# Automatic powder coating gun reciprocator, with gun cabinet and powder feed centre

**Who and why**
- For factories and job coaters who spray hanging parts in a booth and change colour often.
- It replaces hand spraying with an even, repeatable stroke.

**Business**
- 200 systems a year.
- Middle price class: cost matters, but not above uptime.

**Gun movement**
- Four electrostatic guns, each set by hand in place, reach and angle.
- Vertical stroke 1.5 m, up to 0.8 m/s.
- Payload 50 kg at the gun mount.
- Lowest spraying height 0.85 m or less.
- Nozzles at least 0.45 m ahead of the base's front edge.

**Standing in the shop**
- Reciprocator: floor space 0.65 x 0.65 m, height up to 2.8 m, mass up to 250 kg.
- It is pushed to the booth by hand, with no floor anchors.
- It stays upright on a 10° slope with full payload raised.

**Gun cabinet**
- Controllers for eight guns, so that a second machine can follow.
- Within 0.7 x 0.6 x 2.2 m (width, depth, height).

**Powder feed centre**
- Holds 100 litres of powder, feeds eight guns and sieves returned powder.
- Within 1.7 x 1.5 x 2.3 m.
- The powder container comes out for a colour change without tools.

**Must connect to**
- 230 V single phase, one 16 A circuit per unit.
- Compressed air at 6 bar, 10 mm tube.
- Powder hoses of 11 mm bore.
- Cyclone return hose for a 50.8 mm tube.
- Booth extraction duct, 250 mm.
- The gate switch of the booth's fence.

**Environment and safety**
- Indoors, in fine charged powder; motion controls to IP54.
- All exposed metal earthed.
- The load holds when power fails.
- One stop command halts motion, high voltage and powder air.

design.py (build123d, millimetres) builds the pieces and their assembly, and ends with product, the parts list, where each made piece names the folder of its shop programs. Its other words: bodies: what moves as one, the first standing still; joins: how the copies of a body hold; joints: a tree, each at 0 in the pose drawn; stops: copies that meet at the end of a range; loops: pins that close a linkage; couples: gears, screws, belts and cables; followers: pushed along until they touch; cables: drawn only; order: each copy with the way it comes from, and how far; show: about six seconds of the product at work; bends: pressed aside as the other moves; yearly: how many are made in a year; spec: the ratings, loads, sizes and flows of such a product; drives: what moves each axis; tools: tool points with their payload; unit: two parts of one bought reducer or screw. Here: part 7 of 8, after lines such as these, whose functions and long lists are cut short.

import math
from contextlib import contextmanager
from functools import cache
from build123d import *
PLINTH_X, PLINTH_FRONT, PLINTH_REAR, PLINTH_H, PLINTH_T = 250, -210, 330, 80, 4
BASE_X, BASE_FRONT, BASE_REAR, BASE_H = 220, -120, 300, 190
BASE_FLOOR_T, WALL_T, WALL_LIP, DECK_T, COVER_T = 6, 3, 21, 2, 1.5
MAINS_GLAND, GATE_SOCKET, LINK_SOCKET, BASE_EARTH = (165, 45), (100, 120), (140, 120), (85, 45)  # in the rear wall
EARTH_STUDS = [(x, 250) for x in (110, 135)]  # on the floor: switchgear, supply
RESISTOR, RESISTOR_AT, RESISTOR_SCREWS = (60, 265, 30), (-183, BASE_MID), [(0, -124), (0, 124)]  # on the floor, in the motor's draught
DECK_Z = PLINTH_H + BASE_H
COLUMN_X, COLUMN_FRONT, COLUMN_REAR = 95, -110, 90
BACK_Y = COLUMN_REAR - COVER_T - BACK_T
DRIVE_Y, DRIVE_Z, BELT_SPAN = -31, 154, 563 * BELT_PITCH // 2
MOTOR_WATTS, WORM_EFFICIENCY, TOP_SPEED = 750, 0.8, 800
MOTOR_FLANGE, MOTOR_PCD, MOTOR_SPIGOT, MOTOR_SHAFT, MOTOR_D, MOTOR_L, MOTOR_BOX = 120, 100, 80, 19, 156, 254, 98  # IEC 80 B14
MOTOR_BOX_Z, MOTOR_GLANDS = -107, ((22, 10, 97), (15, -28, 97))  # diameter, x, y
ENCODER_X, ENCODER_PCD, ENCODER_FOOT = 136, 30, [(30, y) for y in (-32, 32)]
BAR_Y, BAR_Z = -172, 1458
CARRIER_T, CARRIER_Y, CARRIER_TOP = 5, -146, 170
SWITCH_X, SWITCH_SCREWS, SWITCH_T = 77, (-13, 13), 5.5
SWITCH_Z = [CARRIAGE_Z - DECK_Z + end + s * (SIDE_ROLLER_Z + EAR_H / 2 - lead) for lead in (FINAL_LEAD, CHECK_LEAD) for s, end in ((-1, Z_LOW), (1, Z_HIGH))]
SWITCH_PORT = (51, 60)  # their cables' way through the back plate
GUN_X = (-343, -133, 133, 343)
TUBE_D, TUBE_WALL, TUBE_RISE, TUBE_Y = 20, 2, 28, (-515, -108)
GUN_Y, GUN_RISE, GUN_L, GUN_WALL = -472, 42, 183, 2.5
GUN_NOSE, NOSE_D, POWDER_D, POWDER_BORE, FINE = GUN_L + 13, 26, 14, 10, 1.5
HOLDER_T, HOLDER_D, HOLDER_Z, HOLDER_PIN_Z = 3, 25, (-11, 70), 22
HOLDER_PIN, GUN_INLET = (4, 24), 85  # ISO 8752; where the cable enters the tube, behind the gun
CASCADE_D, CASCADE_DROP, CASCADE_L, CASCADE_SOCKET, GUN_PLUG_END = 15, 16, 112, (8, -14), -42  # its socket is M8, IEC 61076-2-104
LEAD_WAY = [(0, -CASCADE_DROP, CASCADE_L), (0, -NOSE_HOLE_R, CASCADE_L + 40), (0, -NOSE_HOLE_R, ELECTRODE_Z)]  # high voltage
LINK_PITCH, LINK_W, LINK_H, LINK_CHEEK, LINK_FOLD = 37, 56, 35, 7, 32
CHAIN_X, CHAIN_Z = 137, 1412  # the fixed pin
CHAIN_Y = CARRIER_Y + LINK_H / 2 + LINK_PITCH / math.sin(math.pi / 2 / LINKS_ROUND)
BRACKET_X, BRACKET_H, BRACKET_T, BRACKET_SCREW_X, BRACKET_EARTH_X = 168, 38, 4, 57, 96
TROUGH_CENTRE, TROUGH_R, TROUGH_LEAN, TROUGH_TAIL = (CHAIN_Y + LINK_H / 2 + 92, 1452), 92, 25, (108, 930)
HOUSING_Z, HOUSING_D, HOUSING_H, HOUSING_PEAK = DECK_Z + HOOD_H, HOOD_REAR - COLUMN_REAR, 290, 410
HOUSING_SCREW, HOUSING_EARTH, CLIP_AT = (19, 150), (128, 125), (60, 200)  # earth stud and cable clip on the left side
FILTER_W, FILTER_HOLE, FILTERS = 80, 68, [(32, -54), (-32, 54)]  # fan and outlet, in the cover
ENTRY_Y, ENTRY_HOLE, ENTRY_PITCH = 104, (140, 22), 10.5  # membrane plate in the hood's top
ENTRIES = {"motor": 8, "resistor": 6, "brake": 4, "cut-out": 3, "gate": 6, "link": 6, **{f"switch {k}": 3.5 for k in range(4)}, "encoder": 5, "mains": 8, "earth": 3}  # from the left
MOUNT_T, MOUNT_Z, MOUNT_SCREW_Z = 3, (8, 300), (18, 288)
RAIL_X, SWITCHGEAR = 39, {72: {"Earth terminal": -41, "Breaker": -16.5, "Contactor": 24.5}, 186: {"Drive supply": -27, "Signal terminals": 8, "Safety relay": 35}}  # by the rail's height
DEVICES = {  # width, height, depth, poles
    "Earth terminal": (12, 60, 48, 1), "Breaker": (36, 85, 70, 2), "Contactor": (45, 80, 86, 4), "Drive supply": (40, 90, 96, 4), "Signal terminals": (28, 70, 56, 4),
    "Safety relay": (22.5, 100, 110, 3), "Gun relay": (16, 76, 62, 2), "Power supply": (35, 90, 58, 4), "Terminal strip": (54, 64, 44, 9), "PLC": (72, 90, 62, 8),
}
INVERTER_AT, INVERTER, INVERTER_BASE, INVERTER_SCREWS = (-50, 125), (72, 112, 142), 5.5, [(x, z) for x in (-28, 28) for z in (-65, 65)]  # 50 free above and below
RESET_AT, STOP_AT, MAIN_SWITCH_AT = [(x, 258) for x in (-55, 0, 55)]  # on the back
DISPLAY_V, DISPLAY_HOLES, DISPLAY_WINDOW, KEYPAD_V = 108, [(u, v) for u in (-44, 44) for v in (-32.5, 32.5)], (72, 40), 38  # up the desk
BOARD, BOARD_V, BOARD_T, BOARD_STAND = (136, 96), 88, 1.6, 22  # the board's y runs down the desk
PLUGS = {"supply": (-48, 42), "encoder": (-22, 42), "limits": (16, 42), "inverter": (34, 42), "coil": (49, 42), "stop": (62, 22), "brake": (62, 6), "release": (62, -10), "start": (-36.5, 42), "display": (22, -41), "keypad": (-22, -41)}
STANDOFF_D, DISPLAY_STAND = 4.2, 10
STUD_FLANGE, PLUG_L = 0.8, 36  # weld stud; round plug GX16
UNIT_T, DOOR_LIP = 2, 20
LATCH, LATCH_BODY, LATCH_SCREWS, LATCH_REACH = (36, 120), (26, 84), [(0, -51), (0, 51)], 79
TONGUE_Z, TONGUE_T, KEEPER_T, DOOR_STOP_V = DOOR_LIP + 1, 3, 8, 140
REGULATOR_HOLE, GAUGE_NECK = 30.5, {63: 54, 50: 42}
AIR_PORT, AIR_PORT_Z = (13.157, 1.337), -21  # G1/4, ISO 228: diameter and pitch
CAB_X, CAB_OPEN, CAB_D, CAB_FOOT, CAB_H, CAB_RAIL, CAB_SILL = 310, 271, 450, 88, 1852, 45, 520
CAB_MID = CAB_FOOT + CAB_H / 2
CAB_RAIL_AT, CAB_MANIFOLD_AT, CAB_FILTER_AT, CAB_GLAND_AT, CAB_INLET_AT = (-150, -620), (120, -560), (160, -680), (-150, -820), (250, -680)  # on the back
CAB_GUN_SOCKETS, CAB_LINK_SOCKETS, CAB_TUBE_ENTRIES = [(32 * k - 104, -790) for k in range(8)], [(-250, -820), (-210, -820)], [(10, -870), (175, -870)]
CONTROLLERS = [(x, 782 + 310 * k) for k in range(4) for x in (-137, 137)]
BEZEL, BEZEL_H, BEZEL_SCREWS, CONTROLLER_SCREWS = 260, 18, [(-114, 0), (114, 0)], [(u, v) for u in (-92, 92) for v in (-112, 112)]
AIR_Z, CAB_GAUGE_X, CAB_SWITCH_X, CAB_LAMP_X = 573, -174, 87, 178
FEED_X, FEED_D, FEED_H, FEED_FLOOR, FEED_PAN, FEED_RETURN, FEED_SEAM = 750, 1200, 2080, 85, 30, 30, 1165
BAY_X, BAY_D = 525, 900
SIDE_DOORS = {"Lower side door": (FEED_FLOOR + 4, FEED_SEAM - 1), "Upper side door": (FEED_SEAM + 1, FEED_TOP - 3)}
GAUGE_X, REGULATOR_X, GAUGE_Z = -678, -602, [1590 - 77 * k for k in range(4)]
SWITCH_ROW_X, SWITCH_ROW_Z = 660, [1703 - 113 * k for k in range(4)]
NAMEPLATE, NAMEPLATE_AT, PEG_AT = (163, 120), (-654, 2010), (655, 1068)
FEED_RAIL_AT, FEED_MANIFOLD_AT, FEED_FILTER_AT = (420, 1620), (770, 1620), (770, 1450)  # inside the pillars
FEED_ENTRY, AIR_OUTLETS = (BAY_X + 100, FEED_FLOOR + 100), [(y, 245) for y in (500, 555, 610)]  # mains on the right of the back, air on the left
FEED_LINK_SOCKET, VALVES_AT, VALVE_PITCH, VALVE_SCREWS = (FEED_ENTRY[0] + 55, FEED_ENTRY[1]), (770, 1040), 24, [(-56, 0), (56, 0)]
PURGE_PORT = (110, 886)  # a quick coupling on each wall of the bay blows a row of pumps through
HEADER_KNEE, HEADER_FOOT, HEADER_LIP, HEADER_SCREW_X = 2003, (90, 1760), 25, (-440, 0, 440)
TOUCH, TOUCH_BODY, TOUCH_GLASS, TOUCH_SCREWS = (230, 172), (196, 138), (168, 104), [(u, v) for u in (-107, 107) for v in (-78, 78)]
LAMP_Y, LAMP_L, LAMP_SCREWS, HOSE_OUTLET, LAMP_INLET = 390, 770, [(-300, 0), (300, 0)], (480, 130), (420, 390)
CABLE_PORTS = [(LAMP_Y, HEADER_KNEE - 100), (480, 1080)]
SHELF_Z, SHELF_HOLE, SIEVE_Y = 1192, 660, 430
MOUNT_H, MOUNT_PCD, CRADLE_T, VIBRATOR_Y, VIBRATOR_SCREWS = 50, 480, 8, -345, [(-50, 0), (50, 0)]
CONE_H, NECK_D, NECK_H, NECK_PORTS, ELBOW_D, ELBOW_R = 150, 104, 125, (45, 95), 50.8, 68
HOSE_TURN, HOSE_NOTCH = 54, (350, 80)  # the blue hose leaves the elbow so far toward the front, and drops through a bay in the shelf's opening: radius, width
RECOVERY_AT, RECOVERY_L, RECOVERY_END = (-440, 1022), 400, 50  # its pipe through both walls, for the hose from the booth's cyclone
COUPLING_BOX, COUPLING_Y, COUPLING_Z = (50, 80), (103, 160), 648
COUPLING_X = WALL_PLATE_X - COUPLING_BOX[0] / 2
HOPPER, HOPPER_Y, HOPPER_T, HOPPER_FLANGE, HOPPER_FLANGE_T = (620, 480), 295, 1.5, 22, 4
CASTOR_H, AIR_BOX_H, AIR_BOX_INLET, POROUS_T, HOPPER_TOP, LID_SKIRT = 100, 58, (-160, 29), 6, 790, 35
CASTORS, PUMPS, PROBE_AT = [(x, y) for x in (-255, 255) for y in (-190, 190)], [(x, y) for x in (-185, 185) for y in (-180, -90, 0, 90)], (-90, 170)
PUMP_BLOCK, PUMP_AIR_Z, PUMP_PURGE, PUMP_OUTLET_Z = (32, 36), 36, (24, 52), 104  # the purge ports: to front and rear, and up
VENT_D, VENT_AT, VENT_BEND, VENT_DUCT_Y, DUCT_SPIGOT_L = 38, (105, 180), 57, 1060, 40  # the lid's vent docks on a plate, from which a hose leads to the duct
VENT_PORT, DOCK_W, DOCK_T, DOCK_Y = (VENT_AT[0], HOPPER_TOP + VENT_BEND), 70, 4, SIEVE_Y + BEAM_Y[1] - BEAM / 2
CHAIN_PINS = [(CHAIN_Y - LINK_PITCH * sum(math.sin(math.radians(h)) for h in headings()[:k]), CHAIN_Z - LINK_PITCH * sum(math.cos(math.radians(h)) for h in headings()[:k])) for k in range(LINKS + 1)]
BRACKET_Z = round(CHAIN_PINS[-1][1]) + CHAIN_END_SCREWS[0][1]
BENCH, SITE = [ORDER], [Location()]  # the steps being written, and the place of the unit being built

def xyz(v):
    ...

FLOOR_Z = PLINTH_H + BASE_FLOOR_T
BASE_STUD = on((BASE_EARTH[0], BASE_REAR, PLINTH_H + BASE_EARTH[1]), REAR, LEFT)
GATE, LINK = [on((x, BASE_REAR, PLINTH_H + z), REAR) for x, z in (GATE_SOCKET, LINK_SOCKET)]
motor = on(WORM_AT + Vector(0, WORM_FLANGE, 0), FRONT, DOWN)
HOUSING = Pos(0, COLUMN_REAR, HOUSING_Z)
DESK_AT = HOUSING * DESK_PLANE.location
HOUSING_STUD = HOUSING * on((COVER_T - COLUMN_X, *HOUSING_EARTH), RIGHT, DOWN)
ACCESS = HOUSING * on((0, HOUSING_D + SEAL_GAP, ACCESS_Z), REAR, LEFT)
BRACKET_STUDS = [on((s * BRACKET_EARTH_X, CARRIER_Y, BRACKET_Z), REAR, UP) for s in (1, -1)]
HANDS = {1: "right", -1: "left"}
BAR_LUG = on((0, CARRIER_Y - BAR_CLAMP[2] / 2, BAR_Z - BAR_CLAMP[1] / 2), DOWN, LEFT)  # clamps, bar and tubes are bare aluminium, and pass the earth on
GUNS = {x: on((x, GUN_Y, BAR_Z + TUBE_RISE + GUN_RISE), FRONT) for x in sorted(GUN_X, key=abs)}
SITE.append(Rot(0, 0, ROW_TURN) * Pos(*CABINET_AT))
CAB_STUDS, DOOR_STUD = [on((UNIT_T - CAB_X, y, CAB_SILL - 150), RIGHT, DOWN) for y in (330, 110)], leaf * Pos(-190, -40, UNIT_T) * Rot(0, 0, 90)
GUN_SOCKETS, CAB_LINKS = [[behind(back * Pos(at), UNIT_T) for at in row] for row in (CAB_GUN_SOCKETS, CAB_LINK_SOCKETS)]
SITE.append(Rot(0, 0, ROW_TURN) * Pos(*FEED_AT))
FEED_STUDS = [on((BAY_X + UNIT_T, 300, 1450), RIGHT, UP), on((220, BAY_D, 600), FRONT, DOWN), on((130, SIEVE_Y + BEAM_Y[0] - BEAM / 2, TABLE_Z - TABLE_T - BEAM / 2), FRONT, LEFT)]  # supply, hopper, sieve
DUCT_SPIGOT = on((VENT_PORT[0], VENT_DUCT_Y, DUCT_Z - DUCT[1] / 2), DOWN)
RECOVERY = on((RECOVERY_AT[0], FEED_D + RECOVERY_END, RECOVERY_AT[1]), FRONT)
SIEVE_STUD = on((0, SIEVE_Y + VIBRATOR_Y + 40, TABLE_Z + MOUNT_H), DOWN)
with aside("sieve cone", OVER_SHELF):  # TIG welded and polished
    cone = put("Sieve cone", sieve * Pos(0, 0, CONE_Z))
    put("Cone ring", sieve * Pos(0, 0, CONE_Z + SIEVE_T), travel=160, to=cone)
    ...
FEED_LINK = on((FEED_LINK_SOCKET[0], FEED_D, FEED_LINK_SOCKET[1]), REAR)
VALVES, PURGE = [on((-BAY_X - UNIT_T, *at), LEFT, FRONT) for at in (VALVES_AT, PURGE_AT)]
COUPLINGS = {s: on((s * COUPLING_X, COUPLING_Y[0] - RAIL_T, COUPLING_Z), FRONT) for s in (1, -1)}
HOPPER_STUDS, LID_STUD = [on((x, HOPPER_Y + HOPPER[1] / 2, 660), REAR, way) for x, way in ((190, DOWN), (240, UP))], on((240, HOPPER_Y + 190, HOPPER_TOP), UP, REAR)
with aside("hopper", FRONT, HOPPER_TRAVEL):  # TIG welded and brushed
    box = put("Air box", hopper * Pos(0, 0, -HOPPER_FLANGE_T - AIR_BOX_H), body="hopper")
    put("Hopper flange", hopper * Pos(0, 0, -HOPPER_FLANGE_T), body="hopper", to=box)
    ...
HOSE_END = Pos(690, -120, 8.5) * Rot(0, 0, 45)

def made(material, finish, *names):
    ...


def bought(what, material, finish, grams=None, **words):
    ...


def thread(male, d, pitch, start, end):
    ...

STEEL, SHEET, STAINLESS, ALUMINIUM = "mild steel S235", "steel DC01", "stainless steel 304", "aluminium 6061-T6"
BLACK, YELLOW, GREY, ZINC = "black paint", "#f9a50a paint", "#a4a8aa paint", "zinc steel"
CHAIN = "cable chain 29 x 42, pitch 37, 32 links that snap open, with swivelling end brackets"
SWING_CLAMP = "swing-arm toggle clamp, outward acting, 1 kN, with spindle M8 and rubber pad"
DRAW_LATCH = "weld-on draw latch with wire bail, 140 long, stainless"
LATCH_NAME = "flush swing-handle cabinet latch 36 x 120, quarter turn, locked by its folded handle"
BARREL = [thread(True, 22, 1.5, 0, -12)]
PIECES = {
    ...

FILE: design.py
    "Spring pin": bought("slotted spring pin ISO 8752 4 x 24, heavy duty", "spring steel", "blackened steel"),
    **{name: bought(CHAIN, "PA6", "black plastic") for name in ("Chain link", "Chain fixed end", "Chain moving end")},
    "Tube plug": bought("ribbed tube plug 20, slit, with a hole for the cable", "LDPE", "black plastic"),
    "Bar plug": bought("ribbed tube plug 30", "LDPE", "black plastic"),
    "Cascade": bought("potted high-voltage cascade with resistor, 24 V in, 100 kV 180 uA, with socket M8", "PA6", "black plastic", 90, threads=[thread(True, 8, 1, CASCADE_SOCKET[1], -HOLDER_T)]),
    "Electrode": bought("air-rinsed gun electrode with contact ring, in its holder", "stainless steel", "steel"),
    "Electrode holder": bought("air-rinsed gun electrode with contact ring, in its holder", "PTFE", "white plastic"),
    "Nose seal": bought("flat silicone seal 20 x 24 x 2.4", "silicone", "#b5482e rubber"),
    "Air nipple": bought("barbed nipple for 4 mm bore tube", "PA6", "black plastic"),
    "Potting": bought("epoxy potting resin, 25 kV/mm", "epoxy resin", "black plastic", 75),
    # Gun cabinet and feed centre, made
    **made(SHEET, YELLOW, "Cabinet side", "Cabinet end", "Cabinet panel", "Cabinet shelf", "Cabinet back", "Cabinet door", "Header", "Screen plate", "Fascia", "Hatch"),
    **made(STEEL, YELLOW, "Cabinet foot", "Fascia lip"),
    **made(SHEET, "#b9bbc8 paint", "Controller bezel"),
    **made(SHEET, GREY, "Feed floor", "Right pillar", "Lower left pillar", "Upper left pillar", "Bay wall", "Feed back", "Feed roof", "Shelf", "Duct half", "Lower duct half", "Grille", "Door stop", "Mullion", "Lower half door", "Upper half door", *SIDE_DOORS),
    **made(STEEL, GREY, "Latch keeper", "Foot pad", "Floor runner", "Floor beam", "Duct spigot", "Vent dock", "Recovery pipe", "Fascia seat", "Sieve beam", "Sieve table"),
    **made(STEEL, "#c4c7c8 paint", "Wall plate", "Side rail", "Rail end", "Rail foot", "Rail stay", "Coupling box", "Coupling plate", "Clamp post", "Post plate", "Hopper guide"),
    **made(STAINLESS, "stainless steel", "Funnel", "Funnel ring", "Cone ring", "Plate rib", "Clamp ramp", "Vent spigot", "Cradle", "Outlet", "Sieve cone", "Sieve neck", "Neck lid", "Neck port", "Air box", "Hopper flange", "Hopper half", "Hopper lid", "Handle post", "Lid handle", "Nameplate"),
    # Gun cabinet and feed centre, bought
    **{name: bought("electrostatic gun controller 230 V 50 W, 0 to 100 kV, with its air valves", *words) for name, words in (("Controller keypad", ("PET", "#f08a0c plastic")), ("Controller display", ("glass", "#4a4f45 plastic")))},

    "Controller": bought("electrostatic gun controller 230 V 50 W, 0 to 100 kV, with its air valves", "aluminium", "aluminium", 3000, threads=[thread(False, 4, 0.7, (u, v, 0), (u, v, -6)) for u, v in CONTROLLER_SCREWS]),
    **{f"Gauge {d}": bought(f"panel pressure gauge {d}, 0 to 10 bar", "brass", "chrome", 2 * d, threads=[thread(True, neck, FINE, 0, -24)]) for d, neck in GAUGE_NECK.items()},
    **{f"Dial {d}": bought(f"panel pressure gauge {d}, 0 to 10 bar", "ABS", finish) for d, finish in ((63, "black plastic"), (50, "white plastic"))},
    "Regulator": bought("air pressure regulator G1/4, 0.5 to 8 bar, for a panel", "PA6", "black plastic", 150, threads=[thread(True, 30, FINE, 12, 0), *[thread(False, *AIR_PORT, (s * 20, 0, AIR_PORT_Z), (s * 9, 0, AIR_PORT_Z)) for s in (1, -1)]]),
    "Regulator nut": bought("panel nut M30x1.5", "PA6", "#d8231b plastic", threads=[thread(False, 30, FINE, 0, 9)]),
    "Air switch bezel": bought("lit selector switch head 22 mm, green", "zinc", "chrome", 30, threads=BARREL),
    "Air switch knob": bought("lit selector switch head 22 mm, green", "PC", "#0c8a62 plastic"),
    "Lamp bezel": bought("pilot lamp 22 mm, LED 230 V, green", "zinc", "chrome", 30, threads=BARREL),
    "Lamp lens": bought("pilot lamp 22 mm, LED 230 V, green", "PC", "#22d69a plastic"),
    "Door latch": bought(LATCH_NAME, "zinc", "chrome", 240, threads=[thread(False, 4, 0.7, (u, v, 0), (u, v, -5)) for u, v in LATCH_SCREWS]),
    "Latch spindle": bought(LATCH_NAME, "zinc", "chrome", 20, threads=[thread(False, 5, 0.8, TONGUE_Z + TONGUE_T - 0.3, TONGUE_Z - 9)]),
    "Latch tongue": bought("straight tongue for a cabinet latch, square 8, 97 long", "steel", ZINC),
    "Flange screw": bought("flanged button screw ISO 7380-2 M5x10, with a locking patch", "steel", ZINC, threads=[thread(True, 5, 0.8, 0, -10)]),
    "Air coupling": bought("push-in bulkhead fitting M16x1.5, for 10 mm tube", "brass", "brass", threads=[thread(True, 16, FINE, 0, -14)]),
    "Terminal strip": bought("terminal strip 230 V 10 A, nine ways with L, N and earth, for a top-hat rail", "PA6", "grey plastic", 120),
    "Door pivot": bought("shoulder screw 6 x 4.5, M5", "steel", ZINC, threads=[thread(True, 5, 0.8, 0, -8)]),
    "Bezel spacer": bought("spacer sleeve 4.3 x 8 x 16", "aluminium", "aluminium"),
    "Pivot washer": bought("nylon washer 6.4 x 12 x 2", "PA6", "white plastic"),
    "Manifold": bought("air manifold, nine outlets for 8 mm tube, with blanking plugs", "aluminium", "aluminium"),
    "Air filter": bought("compressed-air filter G1/4, 5 micron, with bracket", "PC", "grey plastic", 260),
    "Levelling foot": bought("levelling foot, base 82, stem M12", "steel", "black rubber", 220, threads=[thread(True, 12, 1.75, FEED_FLOOR - UNIT_T - 1, 30)]),
    **{f"{hand.title()} {half} half": bought(f"weld-on lift-off hinge with flags, 14 x 80, {hand} hand", STEEL, GREY) for hand in HANDS.values() for half in ("pin", "socket")},
    **{name: bought("torque hinge 40 x 40, left, 0.8 N m, for M4", "zinc", "stainless steel") for name in ("Fixed leaf", "Moving leaf")},
    "Touch panel": bought("7 inch touch panel, 24 V 8 W", "ABS", "#3a3f47 plastic", 800, threads=[thread(False, 4, 0.7, (u, v, 0), (u, v, 5)) for u, v in TOUCH_SCREWS]),
    "Touch glass": bought("7 inch touch panel, 24 V 8 W", "glass", "#8fc1d6 plastic"),
    "Bay lamp": bought("dust-tight LED batten 230 V 18 W", "PC", "#fff3c4 plastic", 420, threads=[thread(False, 4, 0.7, (u, v, 0), (u, v, 6)) for u, v in LAMP_SCREWS]),
    "PLC": bought("compact PLC 24 V, 8 inputs, 6 relay outputs, for a top-hat rail", "PC", "dark grey plastic", 260),
    "Sieve mount": bought("waisted rubber-metal mount 40 x 50, M8 stud and M8 hole", "rubber", "black rubber", 90, threads=[thread(True, 8, 1.25, MOUNT_H + 8, MOUNT_H), thread(False, 8, 1.25, 0, 12)]),
    "Vibrator": bought("vibration motor 230 V 30 W, 3000 rpm", "aluminium", "aluminium", 950),
    "Sieve screen": bought("bonded sieve screen 610, mesh 250 micron", "stainless steel", "stainless steel", 1200),
    **{name: bought(f"sanitary weld elbow 90 degrees, {d} x 1.5, stainless", STAINLESS, "stainless steel") for name, d in (("Elbow", ELBOW_D), ("Vent elbow", VENT_D))},
    "Star knob": bought("tall star knob 46, stud M6 x 25", "PA6", "black plastic", threads=[thread(True, 6, 1, 0, -25)]),
    "Low star knob": bought("star knob 46, stud M6 x 25", "PA6", "black plastic", threads=[thread(True, 6, 1, 0, -25)]),
    "Sieve gasket": bought("self-adhesive sponge gasket, conductive EPDM, 3 thick, cut to size", "foam", "black rubber"),
    "Lid gasket": bought("self-adhesive sponge strip, EPDM, 10 x 3, by the metre", "foam", "black rubber"),
    "Sleeve": bought("docking bellows for 63.5 tube, with a round foot, antistatic EPDM", "rubber", "black rubber"),
    "Vent gasket": bought("self-adhesive sponge ring, EPDM, 30 x 56 x 3", "foam", "black rubber"),
    "Filler plug": bought("tapered plug 125 with a sunk knob, antistatic EPDM", "rubber", "grey rubber"),
    "Step grommet": bought("snap-in stepped grommet, hole 30, panel 2", "rubber", "black rubber"),
    "Port cap": bought("push-on cap for 16 tube", "rubber", "white rubber"),
    "Hole plug": bought("snap-in blind grommet, hole 24, panel 2", "rubber", "#c9ccc8 rubber"),
    "Tube entry": bought("snap-in membrane entry plate, IP65, 12 tubes of 8, for a hole 140 x 22", "rubber", "black rubber"),
    "Gun relay": bought("relay with socket, coil 24 V 20 mA, two contacts 230 V 8 A, for a top-hat rail", "PA6", "#1d5fc4 plastic", 70),
    "Valve block": bought("block of four 3/2 solenoid valves G1/4, normally closed, coils 230 V 4 VA", "aluminium", "aluminium", 900),
    "Quick coupling": bought("self-closing bulkhead quick coupling M16x1.5, for 8 mm tube", "brass", "brass", threads=[thread(True, 16, FINE, 0, -14)]),
    "Air restrictor": bought("push-in bulkhead fitting M16x1.5 with a 1.6 orifice, for 10 mm tube", "brass", "brass", threads=[thread(True, 16, FINE, 0, -14)]),
    "Relief valve": bought("low-pressure relief valve M16x1.5, opens at 50 mbar", "brass", "brass", threads=[thread(True, 16, FINE, 0, -14)]),
    "Hose plug": bought("hose plug with a 10 mm stem", "brass", "brass"),
    "Wide washer": bought("wide washer 5.3 x 25 x 1.5, stainless", STAINLESS, "stainless steel"),
    "Peg": bought("hanging peg with a stud M5", "steel", ZINC, threads=[thread(True, 5, 0.8, 0, -6)]),
    "Blow gun": bought("compressed-air blow gun, 100 mm nozzle", "PA6", "#e5372b plastic"),
    "Fluidising plate": bought("porous polyethylene fluidising plate, 6 thick, cut to size", "HDPE", "white plastic"),
    "Powder pump": bought("powder injector with suction tube, hose barb and non-return purge ports, 650 g a minute", "aluminium", "aluminium", threads=[thread(True, 20, FINE, 0, -12), *[thread(False, 10, 1, *[(s * (PUMP_BLOCK[0] / 2 - depth), 0, PUMP_AIR_Z) for depth in (0, 8)]) for s in (1, -1)]]),
    "Pump nipple": bought("swivelling push-in elbow M10x1, for 8 mm tube", "brass", "chrome", threads=[thread(True, 10, 1, 0, -6)]),
    "Blanking plug": bought("blanking plug for a push-in port of 8", "PA6", "white plastic"),
    **{f"Swing {part}": bought(SWING_CLAMP, "steel", ZINC) for part in ("base", "handle", "link", "arm", "spindle")},
    "Swing grip": bought(SWING_CLAMP, "PVC", "#d8231b plastic"),
    "Swing pad": bought(SWING_CLAMP, "rubber", "black rubber"),
    "Level probe": bought("capacitive level probe 24 V, M20", "PA6", "grey plastic", threads=[thread(True, 20, FINE, 0, -12)]),
    **{name: bought(DRAW_LATCH, STAINLESS, "chrome") for name in ("Hopper catch", "Catch lever", "Catch bail")},
    "Catch hook": bought("weld-on catch plate for a draw latch, stainless", "stainless steel 304", "chrome"),
    "Castor fork": bought("swivel castor 75 with brake, stem M10, 70 kg", "steel", ZINC, threads=[thread(True, 10, 1.5, 14, 0)]),
    "Castor wheel": bought("swivel castor 75 with brake, stem M10, 70 kg", "PA6", "#6f8fa6 plastic"),
}
PIECES["Gun body"]["threads"] = [thread(True, NOSE_D, FINE, GUN_NOSE, GUN_L + 1)]
PIECES["Nozzle nut"]["threads"] = [thread(False, NOSE_D, FINE, 0, GUN_NOSE - GUN_L)]


def cable(d, finish, *points, site=Location()):
    """A cable through points of the frame; a point of another body is given as (body, point)."""
    stops = [(p[0], p[1]) if isinstance(p, tuple) and isinstance(p[0], str) else ("frame", p) for p in points]
    spots = [(site * Pos(p)).position for _, p in stops]
    ways = [(b - p) * (b - p).length + (p - a) * (p - a).length for a, p, b in zip([spots[0], *spots], spots, [*spots[1:], spots[-1]])]  # long runs stay straight
    return {"d": d, "finish": finish, "through": [[body, xyz(p), xyz(way.normalized())] for (body, _), p, way in zip(stops, spots, ways)]}


def through_chain(s, lane, k):
    """From the moving end of a chain through its links and its trough, and down the housing's left side, as the clip's k-th cable."""
    y_end, z_end = CHAIN_PINS[-1]
    links = [(f"{HANDS[s]} link {n + 1}", (lane, (a[0] + b[0]) / 2, (a[1] + b[1]) / 2)) for n, (a, b) in enumerate(zip(CHAIN_PINS, CHAIN_PINS[1:]))]
    arch = [(lane, TROUGH_CENTRE[0] + (TROUGH_R + 5) * math.cos(a), TROUGH_CENTRE[1] + (TROUGH_R + 5) * math.sin(a)) for a in map(math.radians, (150, 110, 70, 25, -TROUGH_LEAN))]
    tail = [(lane, TROUGH_TAIL[0] + 12, TROUGH_TAIL[1] + 125), (lane, TROUGH_TAIL[0] + 5, TROUGH_TAIL[1] + 80), (lane, TROUGH_TAIL[0] + 5, TROUGH_TAIL[1])]
    x, y, z = -COLUMN_X - 5, COLUMN_REAR + CLIP_AT[0] + 6 * (k - 2), HOUSING_Z + CLIP_AT[1]
    over = [(lane - 35, y - 36, 875), (0, y - 36, 850), (-85, y - 15, 825)] if s > 0 else []
    down = [(x - 8, y, 760), (x, y, z + 50), (x, y, z - 50), (x - 12, y, 425), (-165, y + 30, 345), (-BASE_X - 12, y + 80, DECK_Z), (-BASE_X - 14, y + 135, 150)]
    return [("carriage", (lane, y_end, z_end + 45)), *links[::-1], (lane, CHAIN_Y, CHAIN_Z + 35), *arch, *tail, *over, *down]


def local(place, *points):
    return [(place * Pos(p)).position for p in points]


def from_lug(place, lift=STUD_FLANGE):
    """The barrel of an earth lug, and a point beyond it."""
    return local(place, (20, 0, lift + 2.3), (40, 0, lift + 7))


def from_plug(place):
    return local(place, (0, 0, PLUG_L), (0, 0, PLUG_L + 30))


def from_socket(place):
    return local(place, (0, 0, -14), (0, 0, -45))


def gun_lead(k, x):
    """From the plug on a gun through its tube, the chain and the trough, and over the floor to its plug on the cabinet."""
    s, outer = (1 if x > 0 else -1), abs(x) > CHAIN_X + LINK_W
    lane, z, y_end = s * (CHAIN_X + (10 if outer else -10)), BAR_Z + TUBE_RISE, CHAIN_PINS[-1][0]
    top, inlet, end = z + GUN_RISE - CASCADE_DROP, GUN_Y + GUN_INLET, GUN_Y - GUN_PLUG_END
    loose = [(x - 25 * s, TUBE_Y[1] + 40, z), (lane + 60 * s, y_end + 25, z - 25)] if outer else [(x, TUBE_Y[1] + 35, z - 18), (lane, y_end + 25, z - 40)]
    moving = [(x, end, top), (x, end + 14, top), (x, inlet - 10, top - 3), (x, inlet, z + 9), (x, inlet + 12, z - 2), (x, inlet + 60, z), (x, TUBE_Y[1] - 20, z), (x, TUBE_Y[1] + 14, z), *loose]
    floor = [(-225 - 6 * k, 365, 45), (-175 - 4 * k, 440 + 4 * k, 12), (0, 490 + 6 * k, 4), *local(CABINET, (-CAB_X, CAB_D + 150 + 6 * k, 4), (CAB_GUN_SOCKETS[k][0] - 60, CAB_D + 150 + 6 * k, 30), (CAB_GUN_SOCKETS[k][0], CAB_D + 125, 140))]
    return cable(5, CORD, *[("carriage", p) for p in moving], *through_chain(s, lane, k), *floor, *from_plug(CABINET * GUN_SOCKETS[k])[::-1])


def to_stud(k):
    """The way into the lug of an earth stud on the base's floor."""
    x, y = EARTH_STUDS[k]
    return [(x, y - 45, FLOOR_Z + 6), (x, y - 20, FLOOR_Z + 2.3)]


def from_motor(k):
    """A gland of the motor's terminal box, and a point behind it."""
    _, u, v = MOTOR_GLANDS[k]
    return [(motor * Pos(u, v, MOTOR_BOX_Z - MOTOR_BOX / 2 - out)).position for out in (20, 45)]


def housed(*points):
    """Points given from the foot of the rear housing."""
    return local(HOUSING, *points)


def on_rail(name, end, x=0):
    """A screw terminal at the upper (1) or lower (-1) end of a device in the housing, and a point in front of it."""
    (_, h, d, _), z = DEVICES[name], next(z for z in SWITCHGEAR if name in SWITCHGEAR[z])
    return housed(*[(RAIL_X - SWITCHGEAR[z][name] + x, MOUNT_T + d - 18 + out, z + end * (h / 2 - 7)) for out in (0, 12)])


def on_inverter(end, x, y):
    """A power terminal at the inverter's foot (-1) or a control terminal at its head (1), and a point beyond it."""
    return housed(*[(INVERTER_AT[0] + x, y, INVERTER_AT[1] + end * (INVERTER[2] / 2 - 12 + out)) for out in (0, 18)])


def on_button(at, z=0):
    return housed(*[(at[0], HOUSING_D - COVER_T - 44 - out, at[1] + z) for out in (0, 14)])


def entering(name):
    """Up through a cable's own membrane in the hood."""
    x = ENTRY_PITCH * (list(ENTRIES).index(name) - (len(ENTRIES) - 1) / 2)
    return housed(*[(x, ENTRY_Y, z) for z in (-45, -15, 15)])


def switch_lead(k, *rest):
    """From a limit switch down the back plate, and through the hood into the housing."""
    z, x, y = DECK_Z + SWITCH_Z[k], SWITCH_X - 12, BACK_Y - 3 - 4 * (k // 2)
    down = [(x, y, h) for h in (z - 50, z - 120, HOUSING_Z + 80, HOUSING_Z - 20) if HOUSING_Z - 30 < h < z - 45 and not z - 120 < h < z - 50]
    port = [(SWITCH_PORT[0] + 4 * (k % 2) - 2, BACK_Y + out, DECK_Z + SWITCH_PORT[1] + 4 * (k // 2) - 2) for out in (-8, 1.5, 14)]
    return cable(3.5, CORD, (SWITCH_X, BACK_Y - 14, z - 8.5), (SWITCH_X - 8, BACK_Y - 13, z - 28), *sorted(set(down), key=lambda p: -p[2]), *port, *entering(f"switch {k}"), *rest)


def under_desk(*points):
    return [(DESK_AT * Pos(u, v, -drop)).position for u, v, drop in points]


def on_board(plug):
    """A point under a plug of the control board, and the plug."""
    x, y = PLUGS[plug]
    return under_desk(*[(x, BOARD_V - y, BOARD_STAND + BOARD_T + drop) for drop in (14, 0)])


CORD, WIRE, EARTH = "black rubber", "grey plastic", "#8fbf26 plastic"
CABINET, FEED = SITE[1:]
GLAND_Z = PLINTH_H + MAINS_GLAND[1]
RESISTOR_END = Pos(*RESISTOR_AT, FLOOR_Z) * Pos(0, RESISTOR[1] / 2 - 18, 20)

# Electrics of the reciprocator
#   230 V AC, 10 A: supply cord 3 x 1.5 mm2 -> gland -> main switch -> two-pole breaker C10
#     -> contactor -> inverter 0.75 kW, 4.2 A (6.3 A for a minute) -> motor 3.3 A, by a screened cable 4 x 1 mm2
#        Its chopper -> braking resistor of 400 W, which takes 145 W on average at full load and speed
#     -> drive supply
#   Earth: cord -> stud on the base's floor; from the base -> earth terminal -> rear housing, and -> chain -> carriage -> bar clamp -> bar -> gun tubes
#   24 V DC, 2.5 A, from the drive supply: filter fan 0.1 A; safety relay 0.1 A; the cabinet's gun relay 0.02 A;
#     through the board (J1, fuse 2 A): board 0.15 A; encoder and switches 0.1 A; contactor coil 0.2 A; brake 0.75 A
#     Encoder -> J3; inverter's set point and state -> RS-485 (J2); start and halt from the feed centre's panel, outside the fence -> link socket -> J12
#     The inner two switches -> J4: the board checks its count at them on each long stroke, and stops the axis if it is wrong
#   5 V DC, 0.1 A, from the board's regulator: microcontroller, display (J5), keypad (J7)
#   Stop circuit, without software: stop button -> gate socket (the fence's switch) -> link socket (the feed centre's stop button) -> safety relay
#     The outer two switches and the resistor's cut-out lie in that relay's supply; the reset button's second pole bridges them, to jog off a switch
#     The relay stays off until a reset button (here or at the gate) is pressed, and only takes the reset once the contactor has dropped
#     Contact 1 (J9) -> contactor's coil (J6), and an input at which the board ends its program and waits for a new start
#     Contact 2 -> the inverter's brake relay, which closes only when the motor gives torque -> J11 -> brake (J10)
#     Contact 3 -> link socket -> gun relay in the cabinet, which cuts high voltage and powder air
#   A worm of 15:1 doesn't lock itself; without power the motor's brake holds 1700 N in the belt, three times the 550 N of the loaded carriage
#   Guns: 24 V, 2 A each: controller -> socket on the cabinet -> lead with a plug at each end -> cascade -> potted wire -> electrode
CABLES = [
    *[gun_lead(k, x) for k, x in enumerate(GUN_X)],
    *[cable(1, "#d8231b plastic", *[("carriage", p) for p in local(gun, *LEAD_WAY)]) for gun in GUNS.values()],
    # Mains
    cable(8, CORD, (MAINS_GLAND[0], BASE_REAR + 300, 12), (MAINS_GLAND[0], BASE_REAR + 130, 80), (MAINS_GLAND[0], BASE_REAR + 35, GLAND_Z), (MAINS_GLAND[0], BASE_REAR - 30, GLAND_Z), (130, 190, 180), *entering("mains"), *housed((62, 112, 120), (66, 114, 205), (66, 96, 236)), *on_button(MAIN_SWITCH_AT, -6)[::-1]),
    cable(5, WIRE, *on_button(MAIN_SWITCH_AT, 8), *housed((78, 92, 240), (80, 110, 205), (76, 108, 150)), *on_rail("Breaker", 1)[::-1]),
    cable(5, WIRE, *on_rail("Breaker", -1, -9), *housed((32, 88, 34)), *on_rail("Contactor", -1)[::-1]),
    cable(4, WIRE, *on_rail("Breaker", -1, 9), *housed((68, 84, 52), (70, 92, 120)), *on_rail("Drive supply", -1, 5)[::-1]),
    cable(5, WIRE, *on_rail("Contactor", 1), *housed((2, 98, 96), (-8, 98, 55)), *on_inverter(-1, 26, 85)[::-1]),
    cable(8, CORD, *on_inverter(-1, -16, 98), *entering("motor")[::-1], (-25, 235, 315), (-5, 275, 235), *from_motor(0)[::-1]),
    cable(6, WIRE, *on_inverter(-1, 2, 85), *entering("resistor")[::-1], (-125, 215, 305), (-188, 232, 245), *local(RESISTOR_END, (-8, 42, 40), (-10, 20, 0), (-10, 0, 0))),
    # Earth
    cable(3, EARTH, *[(MAINS_GLAND[0], BASE_REAR - y, GLAND_Z) for y in (10, 35)], (155, 205, 108), *to_stud(1)),
    cable(3, EARTH, *on_rail("Earth terminal", -1), *housed((78, 70, 52), (66, 100, 42)), *entering("earth")[::-1], (105, 185, 130), *to_stud(0)),
    cable(3, EARTH, *on_rail("Earth terminal", 1), *housed((80, 75, 95), (78, 120, 70), (30, 130, 18), (-70, 130, 18)), *from_lug(HOUSING_STUD, 0)[::-1]),
    cable(3, EARTH, *[("carriage", p) for p in (*from_lug(BRACKET_STUDS[0], 0), (BRACKET_EARTH_X + 26, CARRIER_Y + 14, BRACKET_Z + 52))], *through_chain(1, CHAIN_X, len(GUNS)), (-205, BASE_REAR + 16, 95), (0, BASE_REAR + 14, 100), *from_lug(BASE_STUD)[::-1]),
    cable(3, EARTH, *[("carriage", p) for p in (*from_lug(BRACKET_STUDS[1], 0), (-88, CARRIER_Y - 10, BRACKET_Z + 48), (-62, CARRIER_Y - 16, BRACKET_Z + 22), *from_lug(BAR_LUG, 0)[::-1])]),
    # 24 V and signals
    cable(4, WIRE, *on_rail("Drive supply", 1, -15), *housed((44, 84, 250)), *on_board("supply")),
    cable(3, WIRE, *on_rail("Drive supply", 1, -5), *housed((44, 92, 232)), *on_rail("Signal terminals", 1, 10)[::-1]),
    cable(3, WIRE, *on_rail("Signal terminals", -1, -10), *housed((20, 125, 135), (-40, 135, 170), (-60, 135, 125)), *local(ACCESS, *[(FILTERS[0][0], FILTERS[0][1] + FILTER_HOLE / 2 + up, -16) for up in (14, 0)])),  # with slack to lay the cover aside
    cable(4, CORD, *on_board("brake")[::-1], *housed((-76, 88, 250), (-66, 120, 195), (-44, 120, 70)), *entering("brake")[::-1], (-12, 232, 325), (-2, 262, 262), *from_motor(1)[::-1]),
    cable(4, WIRE, *on_rail("Contactor", 1, -17), *housed((-10, 84, 135), (-11, 84, 210), (-44, 66, 258)), *on_board("coil")),
    cable(4, WIRE, *on_inverter(1, 10, 70), *on_board("inverter")),
    cable(2.5, WIRE, *under_desk((22, 139, DISPLAY_STAND + 1.6), (22, 140, 32)), *on_board("display")),
    cable(2.5, WIRE, *under_desk((-7, KEYPAD_V, 0), (-7, KEYPAD_V - 2, 20), (-9, KEYPAD_V + 4, 42), (-20, 110, 44)), *on_board("keypad")),
    cable(5, CORD, (ENCODER_X + 42, DRIVE_Y, DRIVE_Z), (ENCODER_X + 60, DRIVE_Y + 18, DRIVE_Z), (170, 90, 200), (80, 180, 300), *entering("encoder"), *housed((38, 104, 130), (30, 88, 250)), *on_board("encoder")),
    *[switch_lead(k, *housed((12 + 5 * k, 104, 130), (12 + 5 * k, 88, 230), (0, 72, 262)), *on_board("limits")) for k in (2, 3)],
    cable(3, WIRE, *on_rail("Signal terminals", 1, 3), *on_board("start")),
    # Stop circuit
    *[switch_lead(k, *housed((10 + 8 * k, 104, 110)), *on_rail("Signal terminals", -1, 7 * k - 3)[::-1]) for k in (0, 1)],
    cable(3, WIRE, *local(RESISTOR_END, (10, 0, 0), (8, 24, 0), (-12, 52, 40)), (-190, 242, 245), (-120, 224, 305), *entering("cut-out"), *housed((-28, 108, 36), (8, 110, 75), (20, 104, 120)), *on_rail("Signal terminals", -1, -10)[::-1]),
    *[cable(6, WIRE, *from_socket(socket), (60, 215, 295), *entering(name), *housed((x, 114, 60), (x + 14, 110, 120)), *on_rail("Signal terminals", -1, x - 10)[::-1]) for socket, name, x in ((GATE, "gate", 12), (LINK, "link", 20))],
    cable(5, WIRE, *on_rail("Signal terminals", -1, -3), *housed((22, 100, 150)), *on_rail("Safety relay", -1)[::-1]),
    *[cable(4, WIRE, *on_button(at), *housed((10, 70, 252)), *on_rail("Signal terminals", 1, x)[::-1]) for at, x in ((STOP_AT, -3), (RESET_AT, -10))],
    *[cable(3, WIRE, *on_rail("Safety relay", 1, x), *housed((-22, 104, 230), (-38, 70, 262)), *on_board(plug)) for plug, x in (("stop", 0), ("release", -7))],
    cable(3, WIRE, *on_rail("Safety relay", 1, -7), *on_inverter(1, 24, 100)[::-1]),
    cable(6, WIRE, *from_plug(GATE), (GATE_SOCKET[0] - 20, BASE_REAR + 130, 110), (GATE_SOCKET[0] - 90, BASE_REAR + 290, 12)),  # to the switch and the reset button at the fence's gate
    cable(6, WIRE, *from_plug(LINK), (LINK_SOCKET[0], BASE_REAR + 130, 120), *local(CABINET, (-CAB_X - 60, CAB_D + 135, 8), (CAB_LINK_SOCKETS[0][0] - 10, CAB_D + 115, 110)), *from_plug(CABINET * CAB_LINKS[0])[::-1]),
    cable(6, WIRE, *from_plug(CABINET * CAB_LINKS[1]), *local(CABINET, (CAB_LINK_SOCKETS[1][0], CAB_D + 140, 110), (-190, CAB_D + 330, 12), (0, FEED_D + 100, 4)), *local(FEED, (-FEED_X, FEED_D + 170, 4), (FEED_LINK_SOCKET[0] - 220, FEED_D + 170, 4), (FEED_LINK_SOCKET[0] - 70, FEED_D + 160, 12), (FEED_LINK_SOCKET[0], FEED_D + 120, 110)), *from_plug(FEED * FEED_LINK)[::-1]),
]

# Electrics and air of the other units
#   Cabinet: 230 V AC, 2 A -> gland -> breaker -> switch -> lamp, and gun relay -> terminal strip -> eight controllers of 50 W -> gun sockets
#     Earth -> terminal on the rail -> stud on the body -> door
#     Air, 6 bar -> inlet -> filter -> regulator, gauge -> manifold -> controllers, whose outlets to pumps and guns are piped on site
#   Feed centre: 230 V AC, 2.2 A -> gland -> breaker -> stop button -> the PLC's relays -> lamp, vibrator and the four air valves, which shut without power
#     Breaker -> power supply, 24 V 1.5 A -> PLC -> selectors, touch panel, level probe
#     The stop button's second pole and the top selector -> link socket -> the reciprocator's stop circuit and start input
#     Earth -> terminal on the rail -> stud on the enclosure; from further studs -> sieve, and -> hopper -> lid with its pumps
#     Air, 6 bar -> inlet -> filter -> manifold -> four regulators with gauges -> blow gun, and three valves -> outlets for fluidising, fresh powder and recovered powder
#       The hopper's hose lies unplugged, and fits these. Manifold -> purge valve -> purge manifold -> a quick coupling for each row of pumps, and one on each bracket
#     Powder: the booth's cyclone -> recovery pipe -> blue hose -> sieve -> sleeve -> hopper -> pumps; the hopper's air -> vent -> duct. The hoses' clips are left out
AIR, CLEAR_HOSE = "#2f7fd6 plastic", "white plastic"
CAB_BREAKER = (CAB_RAIL_AT[0], CAB_D - 52, CAB_MID + CAB_RAIL_AT[1])
CAB_STRIP = Vector(CAB_RAIL_AT[0] + 48, CAB_D - 26, CAB_MID + CAB_RAIL_AT[1])
CAB_RELAY = Vector(CAB_RAIL_AT[0] - 66, CAB_D - 44, CAB_MID + CAB_RAIL_AT[1])
PLC_TOP = Vector(BAY_X + 46, FEED_RAIL_AT[0] + 44, FEED_RAIL_AT[1] + 38)
FILTER_AT, MANIFOLD_AT = Vector(-BAY_X - 32, *FEED_FILTER_AT), Vector(-BAY_X - 27, *FEED_MANIFOLD_AT)
PORT_Y = UNIT_T - AIR_PORT_Z


def from_regulator(z):
    return [(REGULATOR_X - 20, PORT_Y, z), (REGULATOR_X - 38, PORT_Y + 14, z), (REGULATOR_X - 42, 130, z - 10)]


def on_valve(k, end):
    """The inlet (1) or outlet (-1) of a valve, and a point in front of it."""
    return local(VALVES, *[(VALVE_PITCH * (k - 1.5), 18 * end, 60 + out) for out in (0, 35)])


def from_purge(k, *way):
    """A port of the purge manifold, and a bend from it toward this way in y and z."""
    port = (PURGE * Pos(20 * (k - 4), 0, 25)).position
    return [port + Vector(-out, 0, 0) + Vector(0, *way) * along for out, along in ((0, 0), (18, 1), (48, 18), (62, 60))]


def behind_bay(s, z):
    """From the left pillar round behind the bay's wall, and for the right side (s = 1) along it."""
    return [(-BAY_X - 70, BAY_D + 20, z + 40), (-BAY_X - 30, BAY_D + 90, z)] + [(x, BAY_D + 110, z) for x in (-400, 0, 400)] * (s > 0)


def carried(body, *points):
    return [(body, point) for point in points]


def purge_hose(s):
    """From the coupling on the wall to the rear pump of a row."""
    (x, y), (reach, z) = PUMPS[-1], PUMP_PURGE
    into_pump = local(top, (s * (x + 95), y + 15, z + 6), *[(s * (x + u), y + reach + v, z) for u, v in ((72, 50), (38, 66), (8, 48), (0, 20), (0, 0))])
    return cable(8, CLEAR_HOSE, *[(s * (BAY_X - out), *PURGE_PORT) for out in (20, 50)], (s * 425, 135, 882), (s * 340, 260, 866), *carried("lid", *into_pump), site=FEED)


SPOUT = Pos(0, SIEVE_Y) * Rot(0, 0, HOSE_TURN)
SPOUT_Z = throat.position.Z + NECK_H + UNIT_T + ELBOW_R
BLUE_HOSE = [
    *local(SPOUT, *[(-r, 0, z) for r, z in ((ELBOW_R - 8, SPOUT_Z), (100, SPOUT_Z), (158, 1474), (215, 1432), (268, 1345), (HOSE_NOTCH[0] - 6, SHELF_Z))]),
    (-250, 112, 1095), (-345, 140, 1032), (-425, 270, RECOVERY_AT[1]), *local(RECOVERY, *[(0, 0, RECOVERY_L + out) for out in (380, 60, 0)]),
]


CABLES += [
    cable(8, CORD, (CAB_GLAND_AT[0], CAB_D + 240, 5), (CAB_GLAND_AT[0], CAB_D + 130, 130), *[(CAB_GLAND_AT[0], CAB_D + y, CAB_MID + CAB_GLAND_AT[1]) for y in (55, 20, -10, -45)], (CAB_BREAKER[0], CAB_D - 90, 300), Vector(CAB_BREAKER) + (0, 0, -36), site=CABINET),
    cable(5, WIRE, Vector(CAB_BREAKER) + (0, 0, 36), (-100, 250, 500), (CAB_SWITCH_X, 90, AIR_Z), (CAB_SWITCH_X, 48, AIR_Z), site=CABINET),
    cable(3, WIRE, (CAB_SWITCH_X, 48, AIR_Z + 10), ((CAB_SWITCH_X + CAB_LAMP_X) / 2, 80, AIR_Z + 10), (CAB_LAMP_X, 48, AIR_Z + 10), site=CABINET),
    cable(5, WIRE, (CAB_SWITCH_X, 48, AIR_Z - 10), (CAB_SWITCH_X - 10, 110, AIR_Z - 30), (-150, 320, 450), CAB_RELAY + (0, -30, 31), CAB_RELAY + (0, 0, 31), site=CABINET),
    cable(5, WIRE, CAB_RELAY + (0, 0, -31), CAB_RELAY + (10, -55, -31), CAB_STRIP + (-10, -70, -27), CAB_STRIP + (0, 0, -27), site=CABINET),
    cable(4, WIRE, *from_socket(CAB_LINKS[0]), CAB_RELAY + (-15, -30, -70), CAB_RELAY + (-4, -12, -31), CAB_RELAY + (-4, 0, -31), site=CABINET),
    cable(6, WIRE, *from_socket(CAB_LINKS[0]), *from_socket(CAB_LINKS[1])[::-1], site=CABINET),
    *[cable(5, CORD, *from_socket(socket), (socket.position.X, 300, 330), (x - 50, 290, AIR_Z + 100), (x - 50, 262, z + 35), (x - 50, 220, z + 60), site=CABINET) for socket, (x, z) in zip(GUN_SOCKETS, CONTROLLERS)],
    cable(3, EARTH, *[(CAB_BREAKER[0] - 30, CAB_D - y, CAB_BREAKER[2] + 23) for y in (30, 70)], (-260, 345, 330), *from_lug(CAB_STUDS[0])[::-1], site=CABINET),
    cable(3, EARTH, *from_lug(CAB_STUDS[1]), (-245, 70, 240), *[("cabinet door", p) for p in from_lug(DOOR_STUD)[::-1]], site=CABINET),
    *[cable(6, CORD, *[CAB_STRIP + (6 * k - 21, -out, 27 + rise) for out, rise in ((0, 0), (45, 25))], (x + 50, 320, AIR_Z + 120), (x + 50, 270, z + 40), (x + 50, 220, z + 60), site=CABINET) for k, (x, z) in enumerate(CONTROLLERS)],
    cable(10, AIR, *[(CAB_INLET_AT[0] - x, CAB_D - y, CAB_MID + CAB_INLET_AT[1]) for x, y in ((0, 10), (4, 50), (36, 52), (69, 30))], site=CABINET),
    cable(8, AIR, (CAB_FILTER_AT[0] - 21, CAB_D - 30, CAB_MID + CAB_FILTER_AT[1]), (60, 330, 380), (-55, 110, AIR_Z - 30), (-45, 35, AIR_Z), (-20, 25, AIR_Z), site=CABINET),
    cable(6, AIR, (0, 46, AIR_Z), (-30, 90, AIR_Z + 12), (CAB_GAUGE_X + 25, 85, AIR_Z), (CAB_GAUGE_X, 44, AIR_Z), site=CABINET),
    cable(8, AIR, (20, 25, AIR_Z), (45, 130, AIR_Z - 40), (CAB_MANIFOLD_AT[0] - 80, CAB_D - 90, CAB_MID + CAB_MANIFOLD_AT[1]), (CAB_MANIFOLD_AT[0] - 80, CAB_D - 25, CAB_MID + CAB_MANIFOLD_AT[1]), site=CABINET),
    *[cable(8, AIR, *[(CAB_MANIFOLD_AT[0] - 60 + 20 * k, CAB_D - y, CAB_MID + CAB_MANIFOLD_AT[1] + rise) for y, rise in ((25, 0), (80, 50))], (x - 18, 330, z - 130), (x - 18, 220, z - 70), site=CABINET) for k, (x, z) in enumerate(CONTROLLERS)],
    cable(54, AIR, *BLUE_HOSE, site=FEED),  # recovered powder
    cable(10, CLEAR_HOSE, (*HOSE_OUTLET, HEADER_FOOT[1] + 10), (*HOSE_OUTLET, 1680), (425, 60, 1450), (520, -40, 1300), (700, -70, 1120), (720, -70, 880), (570, -70, 700), (420, -70, 820), (470, -55, 990), (PEG_AT[0] - 90, -42, PEG_AT[1] - 42), site=FEED),
    cable(VENT_D + 4, CORD, *[(VENT_PORT[0], y, VENT_PORT[1] + rise) for y, rise in ((DOCK_Y + DUCT_SPIGOT_L, 0), (BAY_D - 60, 0), (BAY_D, 0), (BAY_D + 70, 12), (BAY_D + 135, 65))], *local(DUCT_SPIGOT, (0, 0, 160), (0, 0, DUCT_SPIGOT_L)), site=FEED),  # the hopper's vent
    cable(3, EARTH, *[(BAY_X + x, FEED_RAIL_AT[0] - 72, FEED_RAIL_AT[1] + 23) for x in (32, 65)], (BAY_X + 50, 305, 1590), *from_lug(FEED_STUDS[0])[::-1], site=FEED),
    cable(3, EARTH, *from_lug(FEED_STUDS[1]), (225, 850, 200), (205, 720, 105), (190, 600, 220), *carried("hopper", *from_lug(HOPPER_STUDS[0])[::-1]), site=FEED),  # long enough to stay on while the hopper is rolled out
    cable(3, EARTH, *carried("hopper", *from_lug(HOPPER_STUDS[1]), (240, 590, 700), (245, 640, 420), (240, 690, 700)), *carried("lid", (240, 600, 800), *from_lug(LID_STUD)[::-1]), site=FEED),
    cable(3, EARTH, *from_lug(FEED_STUDS[2]), (75, 160, 990), *from_lug(SIEVE_STUD)[::-1], site=FEED),

    *[cable(4, WIRE, *from_socket(FEED_LINK), (BAY_X + 160, 700, 500), (SWITCH_ROW_X + 20, 160, 1200), *[(SWITCH_ROW_X, y, z - 10) for y in (95, 46)], site=FEED) for z in SWITCH_ROW_Z[::3]],
    cable(6, WIRE, PLC_TOP + (0, 30, 0), (BAY_X + 90, 455, 1780), *[(x, LAMP_Y + 8, HEADER_KNEE - 100) for x in (BAY_X + 25, BAY_X - 25, 25 - BAY_X, -BAY_X - 25)], (-BAY_X - 150, 600, 1700), (-BAY_X - 120, 720, 1300), *local(VALVES, (0, 110, 42), (12, 64, 42)), site=FEED),
    cable(8, AIR, *[MANIFOLD_AT + (-out, 20, 0) for out in (0, 45)], (-BAY_X - 130, 730, 1300), *on_valve(3, 1)[::-1], site=FEED),
    cable(8, AIR, *on_valve(3, -1), (-BAY_X - 118, VALVES_AT[0] - 25, 990), *from_purge(4, 0, 1)[::-1], site=FEED),
    *[cable(8, AIR, *start, *[(s * (BAY_X + x), PURGE_PORT[0] + y, PURGE_PORT[1]) for x, y in ((85, 200), (78, 60), (62, 18), (32, 1), (14, 0))], site=FEED)
      for s, start in ((-1, from_purge(8, -1, 0)), (1, [*from_purge(0, 0.7, -0.7), *behind_bay(1, 740), (BAY_X + 60, BAY_D, 760)]))],
    *[cable(8, CLEAR_HOSE, *from_purge(k, 0, -1), *behind_bay(s, COUPLING_Z + 10 * s), *[(s * COUPLING_X, BAY_D + y, COUPLING_Z) for y in (55, 10, -40)], *from_socket(COUPLINGS[s])[::-1], site=FEED) for s, k in ((1, 1), (-1, 2))],
    *[purge_hose(s) for s in (1, -1)],
    *[cable(8, CLEAR_HOSE, *carried("lid", *local(top, (u, v + PUMP_PURGE[0], PUMP_PURGE[1]), (u, next_v - PUMP_PURGE[0], PUMP_PURGE[1]))), site=FEED) for (u, v), (_, next_v) in zip(PUMPS, PUMPS[1:]) if next_v > v],
    cable(10, CLEAR_HOSE, *[("hopper", (HOPPER[0] / 2 + x, HOPPER_Y + AIR_BOX_INLET[0], FEED_FLOOR + CASTOR_H + AIR_BOX_INLET[1])) for x in (20, 55)], (410, 70, 205), (415, -20, 150), (500, -150, 12), (620, -170, 6), *local(HOSE_END, (-20, 0, 0), (0, 0, 0)), site=FEED),  # fluidising air
    cable(8, CORD, (BAY_X + 100, FEED_D + 240, 5), (BAY_X + 100, FEED_D + 130, 125), *[(BAY_X + 100, FEED_D + y, FEED_FLOOR + 100) for y in (40, -30)], (BAY_X + 110, 700, 500), (BAY_X + 100, FEED_RAIL_AT[0] - 47, 1500), (BAY_X + 54, FEED_RAIL_AT[0] - 47, FEED_RAIL_AT[1] - 36), site=FEED),
    *[cable(5, CORD, *[(BAY_X + x, FEED_RAIL_AT[0] + u, FEED_RAIL_AT[1] + v) for x, u in points], site=FEED) for v, points in ((36, ((54, -54), (90, -54), (90, -18), (42, -18))), (-36, ((42, -4), (80, -4), (80, 30), (46, 30))))],  # two cores: breaker, supply, PLC
    cable(3, EARTH, *[(BAY_X + 100, FEED_D - y, FEED_FLOOR + 100) for y in (10, 40)], (BAY_X + 95, 690, 500), (BAY_X + 90, FEED_RAIL_AT[0] - 66, 1450), (BAY_X + 75, FEED_RAIL_AT[0] - 72, 1560), (BAY_X + 32, FEED_RAIL_AT[0] - 72, FEED_RAIL_AT[1] - 22), site=FEED),
    cable(3, EARTH, *[(CAB_GLAND_AT[0], CAB_D - y, CAB_MID + CAB_GLAND_AT[1]) for y in (8, 35)], (CAB_BREAKER[0] - 25, CAB_D - 85, 290), (CAB_BREAKER[0] - 30, CAB_D - 70, 345), (CAB_BREAKER[0] - 30, CAB_D - 30, CAB_BREAKER[2] - 22), site=CABINET),
    cable(4, WIRE, (BAY_X + 54, FEED_RAIL_AT[0] - 47, FEED_RAIL_AT[1] + 36), (BAY_X + 110, 300, FEED_RAIL_AT[1] + 50), *[(SWITCH_ROW_X, y, SWITCH_ROW_Z[3] + 10) for y in (100, 46)], site=FEED),
    *[cable(4, WIRE, PLC_TOP + (0, -9 * k, 0), PLC_TOP + (60, -9 * k - 15, 25), (SWITCH_ROW_X, 100, z), (SWITCH_ROW_X, 46, z), site=FEED) for k, z in enumerate(SWITCH_ROW_Z)],
    *[cable(5, WIRE, PLC_TOP + (0, 18 + dz, 0), (BAY_X + 90, 440, 1780), *[(BAY_X + x, LAMP_Y, HEADER_KNEE - 100 + dz) for x in (25, -25)], *rest, site=FEED) for dz, rest in ((4, [(60, 140, 1890), (0, 76, 1893)]), (-4, [*[(*LAMP_INLET, HEADER_FOOT[1] + up) for up in (50, -4)], (LAMP_INLET[0] - 15, LAMP_Y, HEADER_FOOT[1] - 16), (LAMP_L / 2, LAMP_Y, HEADER_FOOT[1] - 10)]))],
    cable(6, CORD, (38, SIEVE_Y + VIBRATOR_Y, 1092), (200, 90, 1080), (400, 300, 1060), (BAY_X - 30, 480, 1080), (BAY_X + 40, 480, 1090), (BAY_X + 90, 470, 1480), (BAY_X + 46, FEED_RAIL_AT[0] + 52, FEED_RAIL_AT[1] - 38), site=FEED),
    cable(4, CORD, *carried("lid", *local(top * Pos(PROBE_AT), (0, 0, 40), (0, 8, 65), (0, 70, 70), (0, 125, -20))), (-70, 660, 260), (20, 760, 130), (140, 790, 300), (400, 570, 880), (BAY_X - 75, 495, 1040), (BAY_X - 25, 480, 1074), (BAY_X + 40, 480, 1078), (BAY_X + 100, 460, 1480), (BAY_X + 46, FEED_RAIL_AT[0] + 34, FEED_RAIL_AT[1] - 38), site=FEED),  # its loop lets the hopper roll out
    cable(10, AIR, *[(-FEED_ENTRY[0], FEED_D - y, FEED_ENTRY[1]) for y in (12, 70)], (-BAY_X - 110, 800, 600), FILTER_AT + (-20, 130, -40), FILTER_AT + (0, 60, 0), FILTER_AT + (0, 21, 0), site=FEED),
    cable(8, AIR, FILTER_AT + (0, -21, 0), FILTER_AT + (-10, -60, 15), MANIFOLD_AT + (-70, 30, -50), MANIFOLD_AT + (-40, 80, 0), MANIFOLD_AT + (0, 80, 0), site=FEED),
    *[cable(8, AIR, *[MANIFOLD_AT + (-out, 20 * k - 80, 0) for out in (0, 35)], (REGULATOR_X + 20, 200, z), (REGULATOR_X + 45, PORT_Y + 20, z), (REGULATOR_X + 20, PORT_Y, z), site=FEED) for k, z in enumerate(GAUGE_Z)],
    *[cable(6, AIR, (REGULATOR_X, 44, z), (REGULATOR_X - 12, 80, z + 10), (GAUGE_X + 12, 80, z + 10), (GAUGE_X, 40, z), site=FEED) for z in GAUGE_Z],
    cable(10, AIR, *from_regulator(GAUGE_Z[0]), (-BAY_X - 110, 330, 1830), *[(x - BAY_X, *CABLE_PORTS[0]) for x in (-35, 35)], (300, 230, 1850), *[(*HOSE_OUTLET, HEADER_FOOT[1] + up) for up in (60, 10)], site=FEED),
    *[cable(10, AIR, *from_regulator(z), (-BAY_X - 140, 420, 1200), *on_valve(k, 1)[::-1], site=FEED) for k, z in enumerate(GAUGE_Z[1:])],
    *[cable(10, AIR, *on_valve(k, -1), (-BAY_X - 125, y, 900), (-BAY_X - 110, y, foot + 70), (-BAY_X - 55, y, foot), (-BAY_X - 12, y, foot), site=FEED) for k, (y, foot) in enumerate(AIR_OUTLETS[::-1])],
]
RATED = round(MOTOR_WATTS * WORM_EFFICIENCY / TOP_SPEED * 1000)  # N in the belt at the top speed; up to 600 mm/s the motor gives a third more
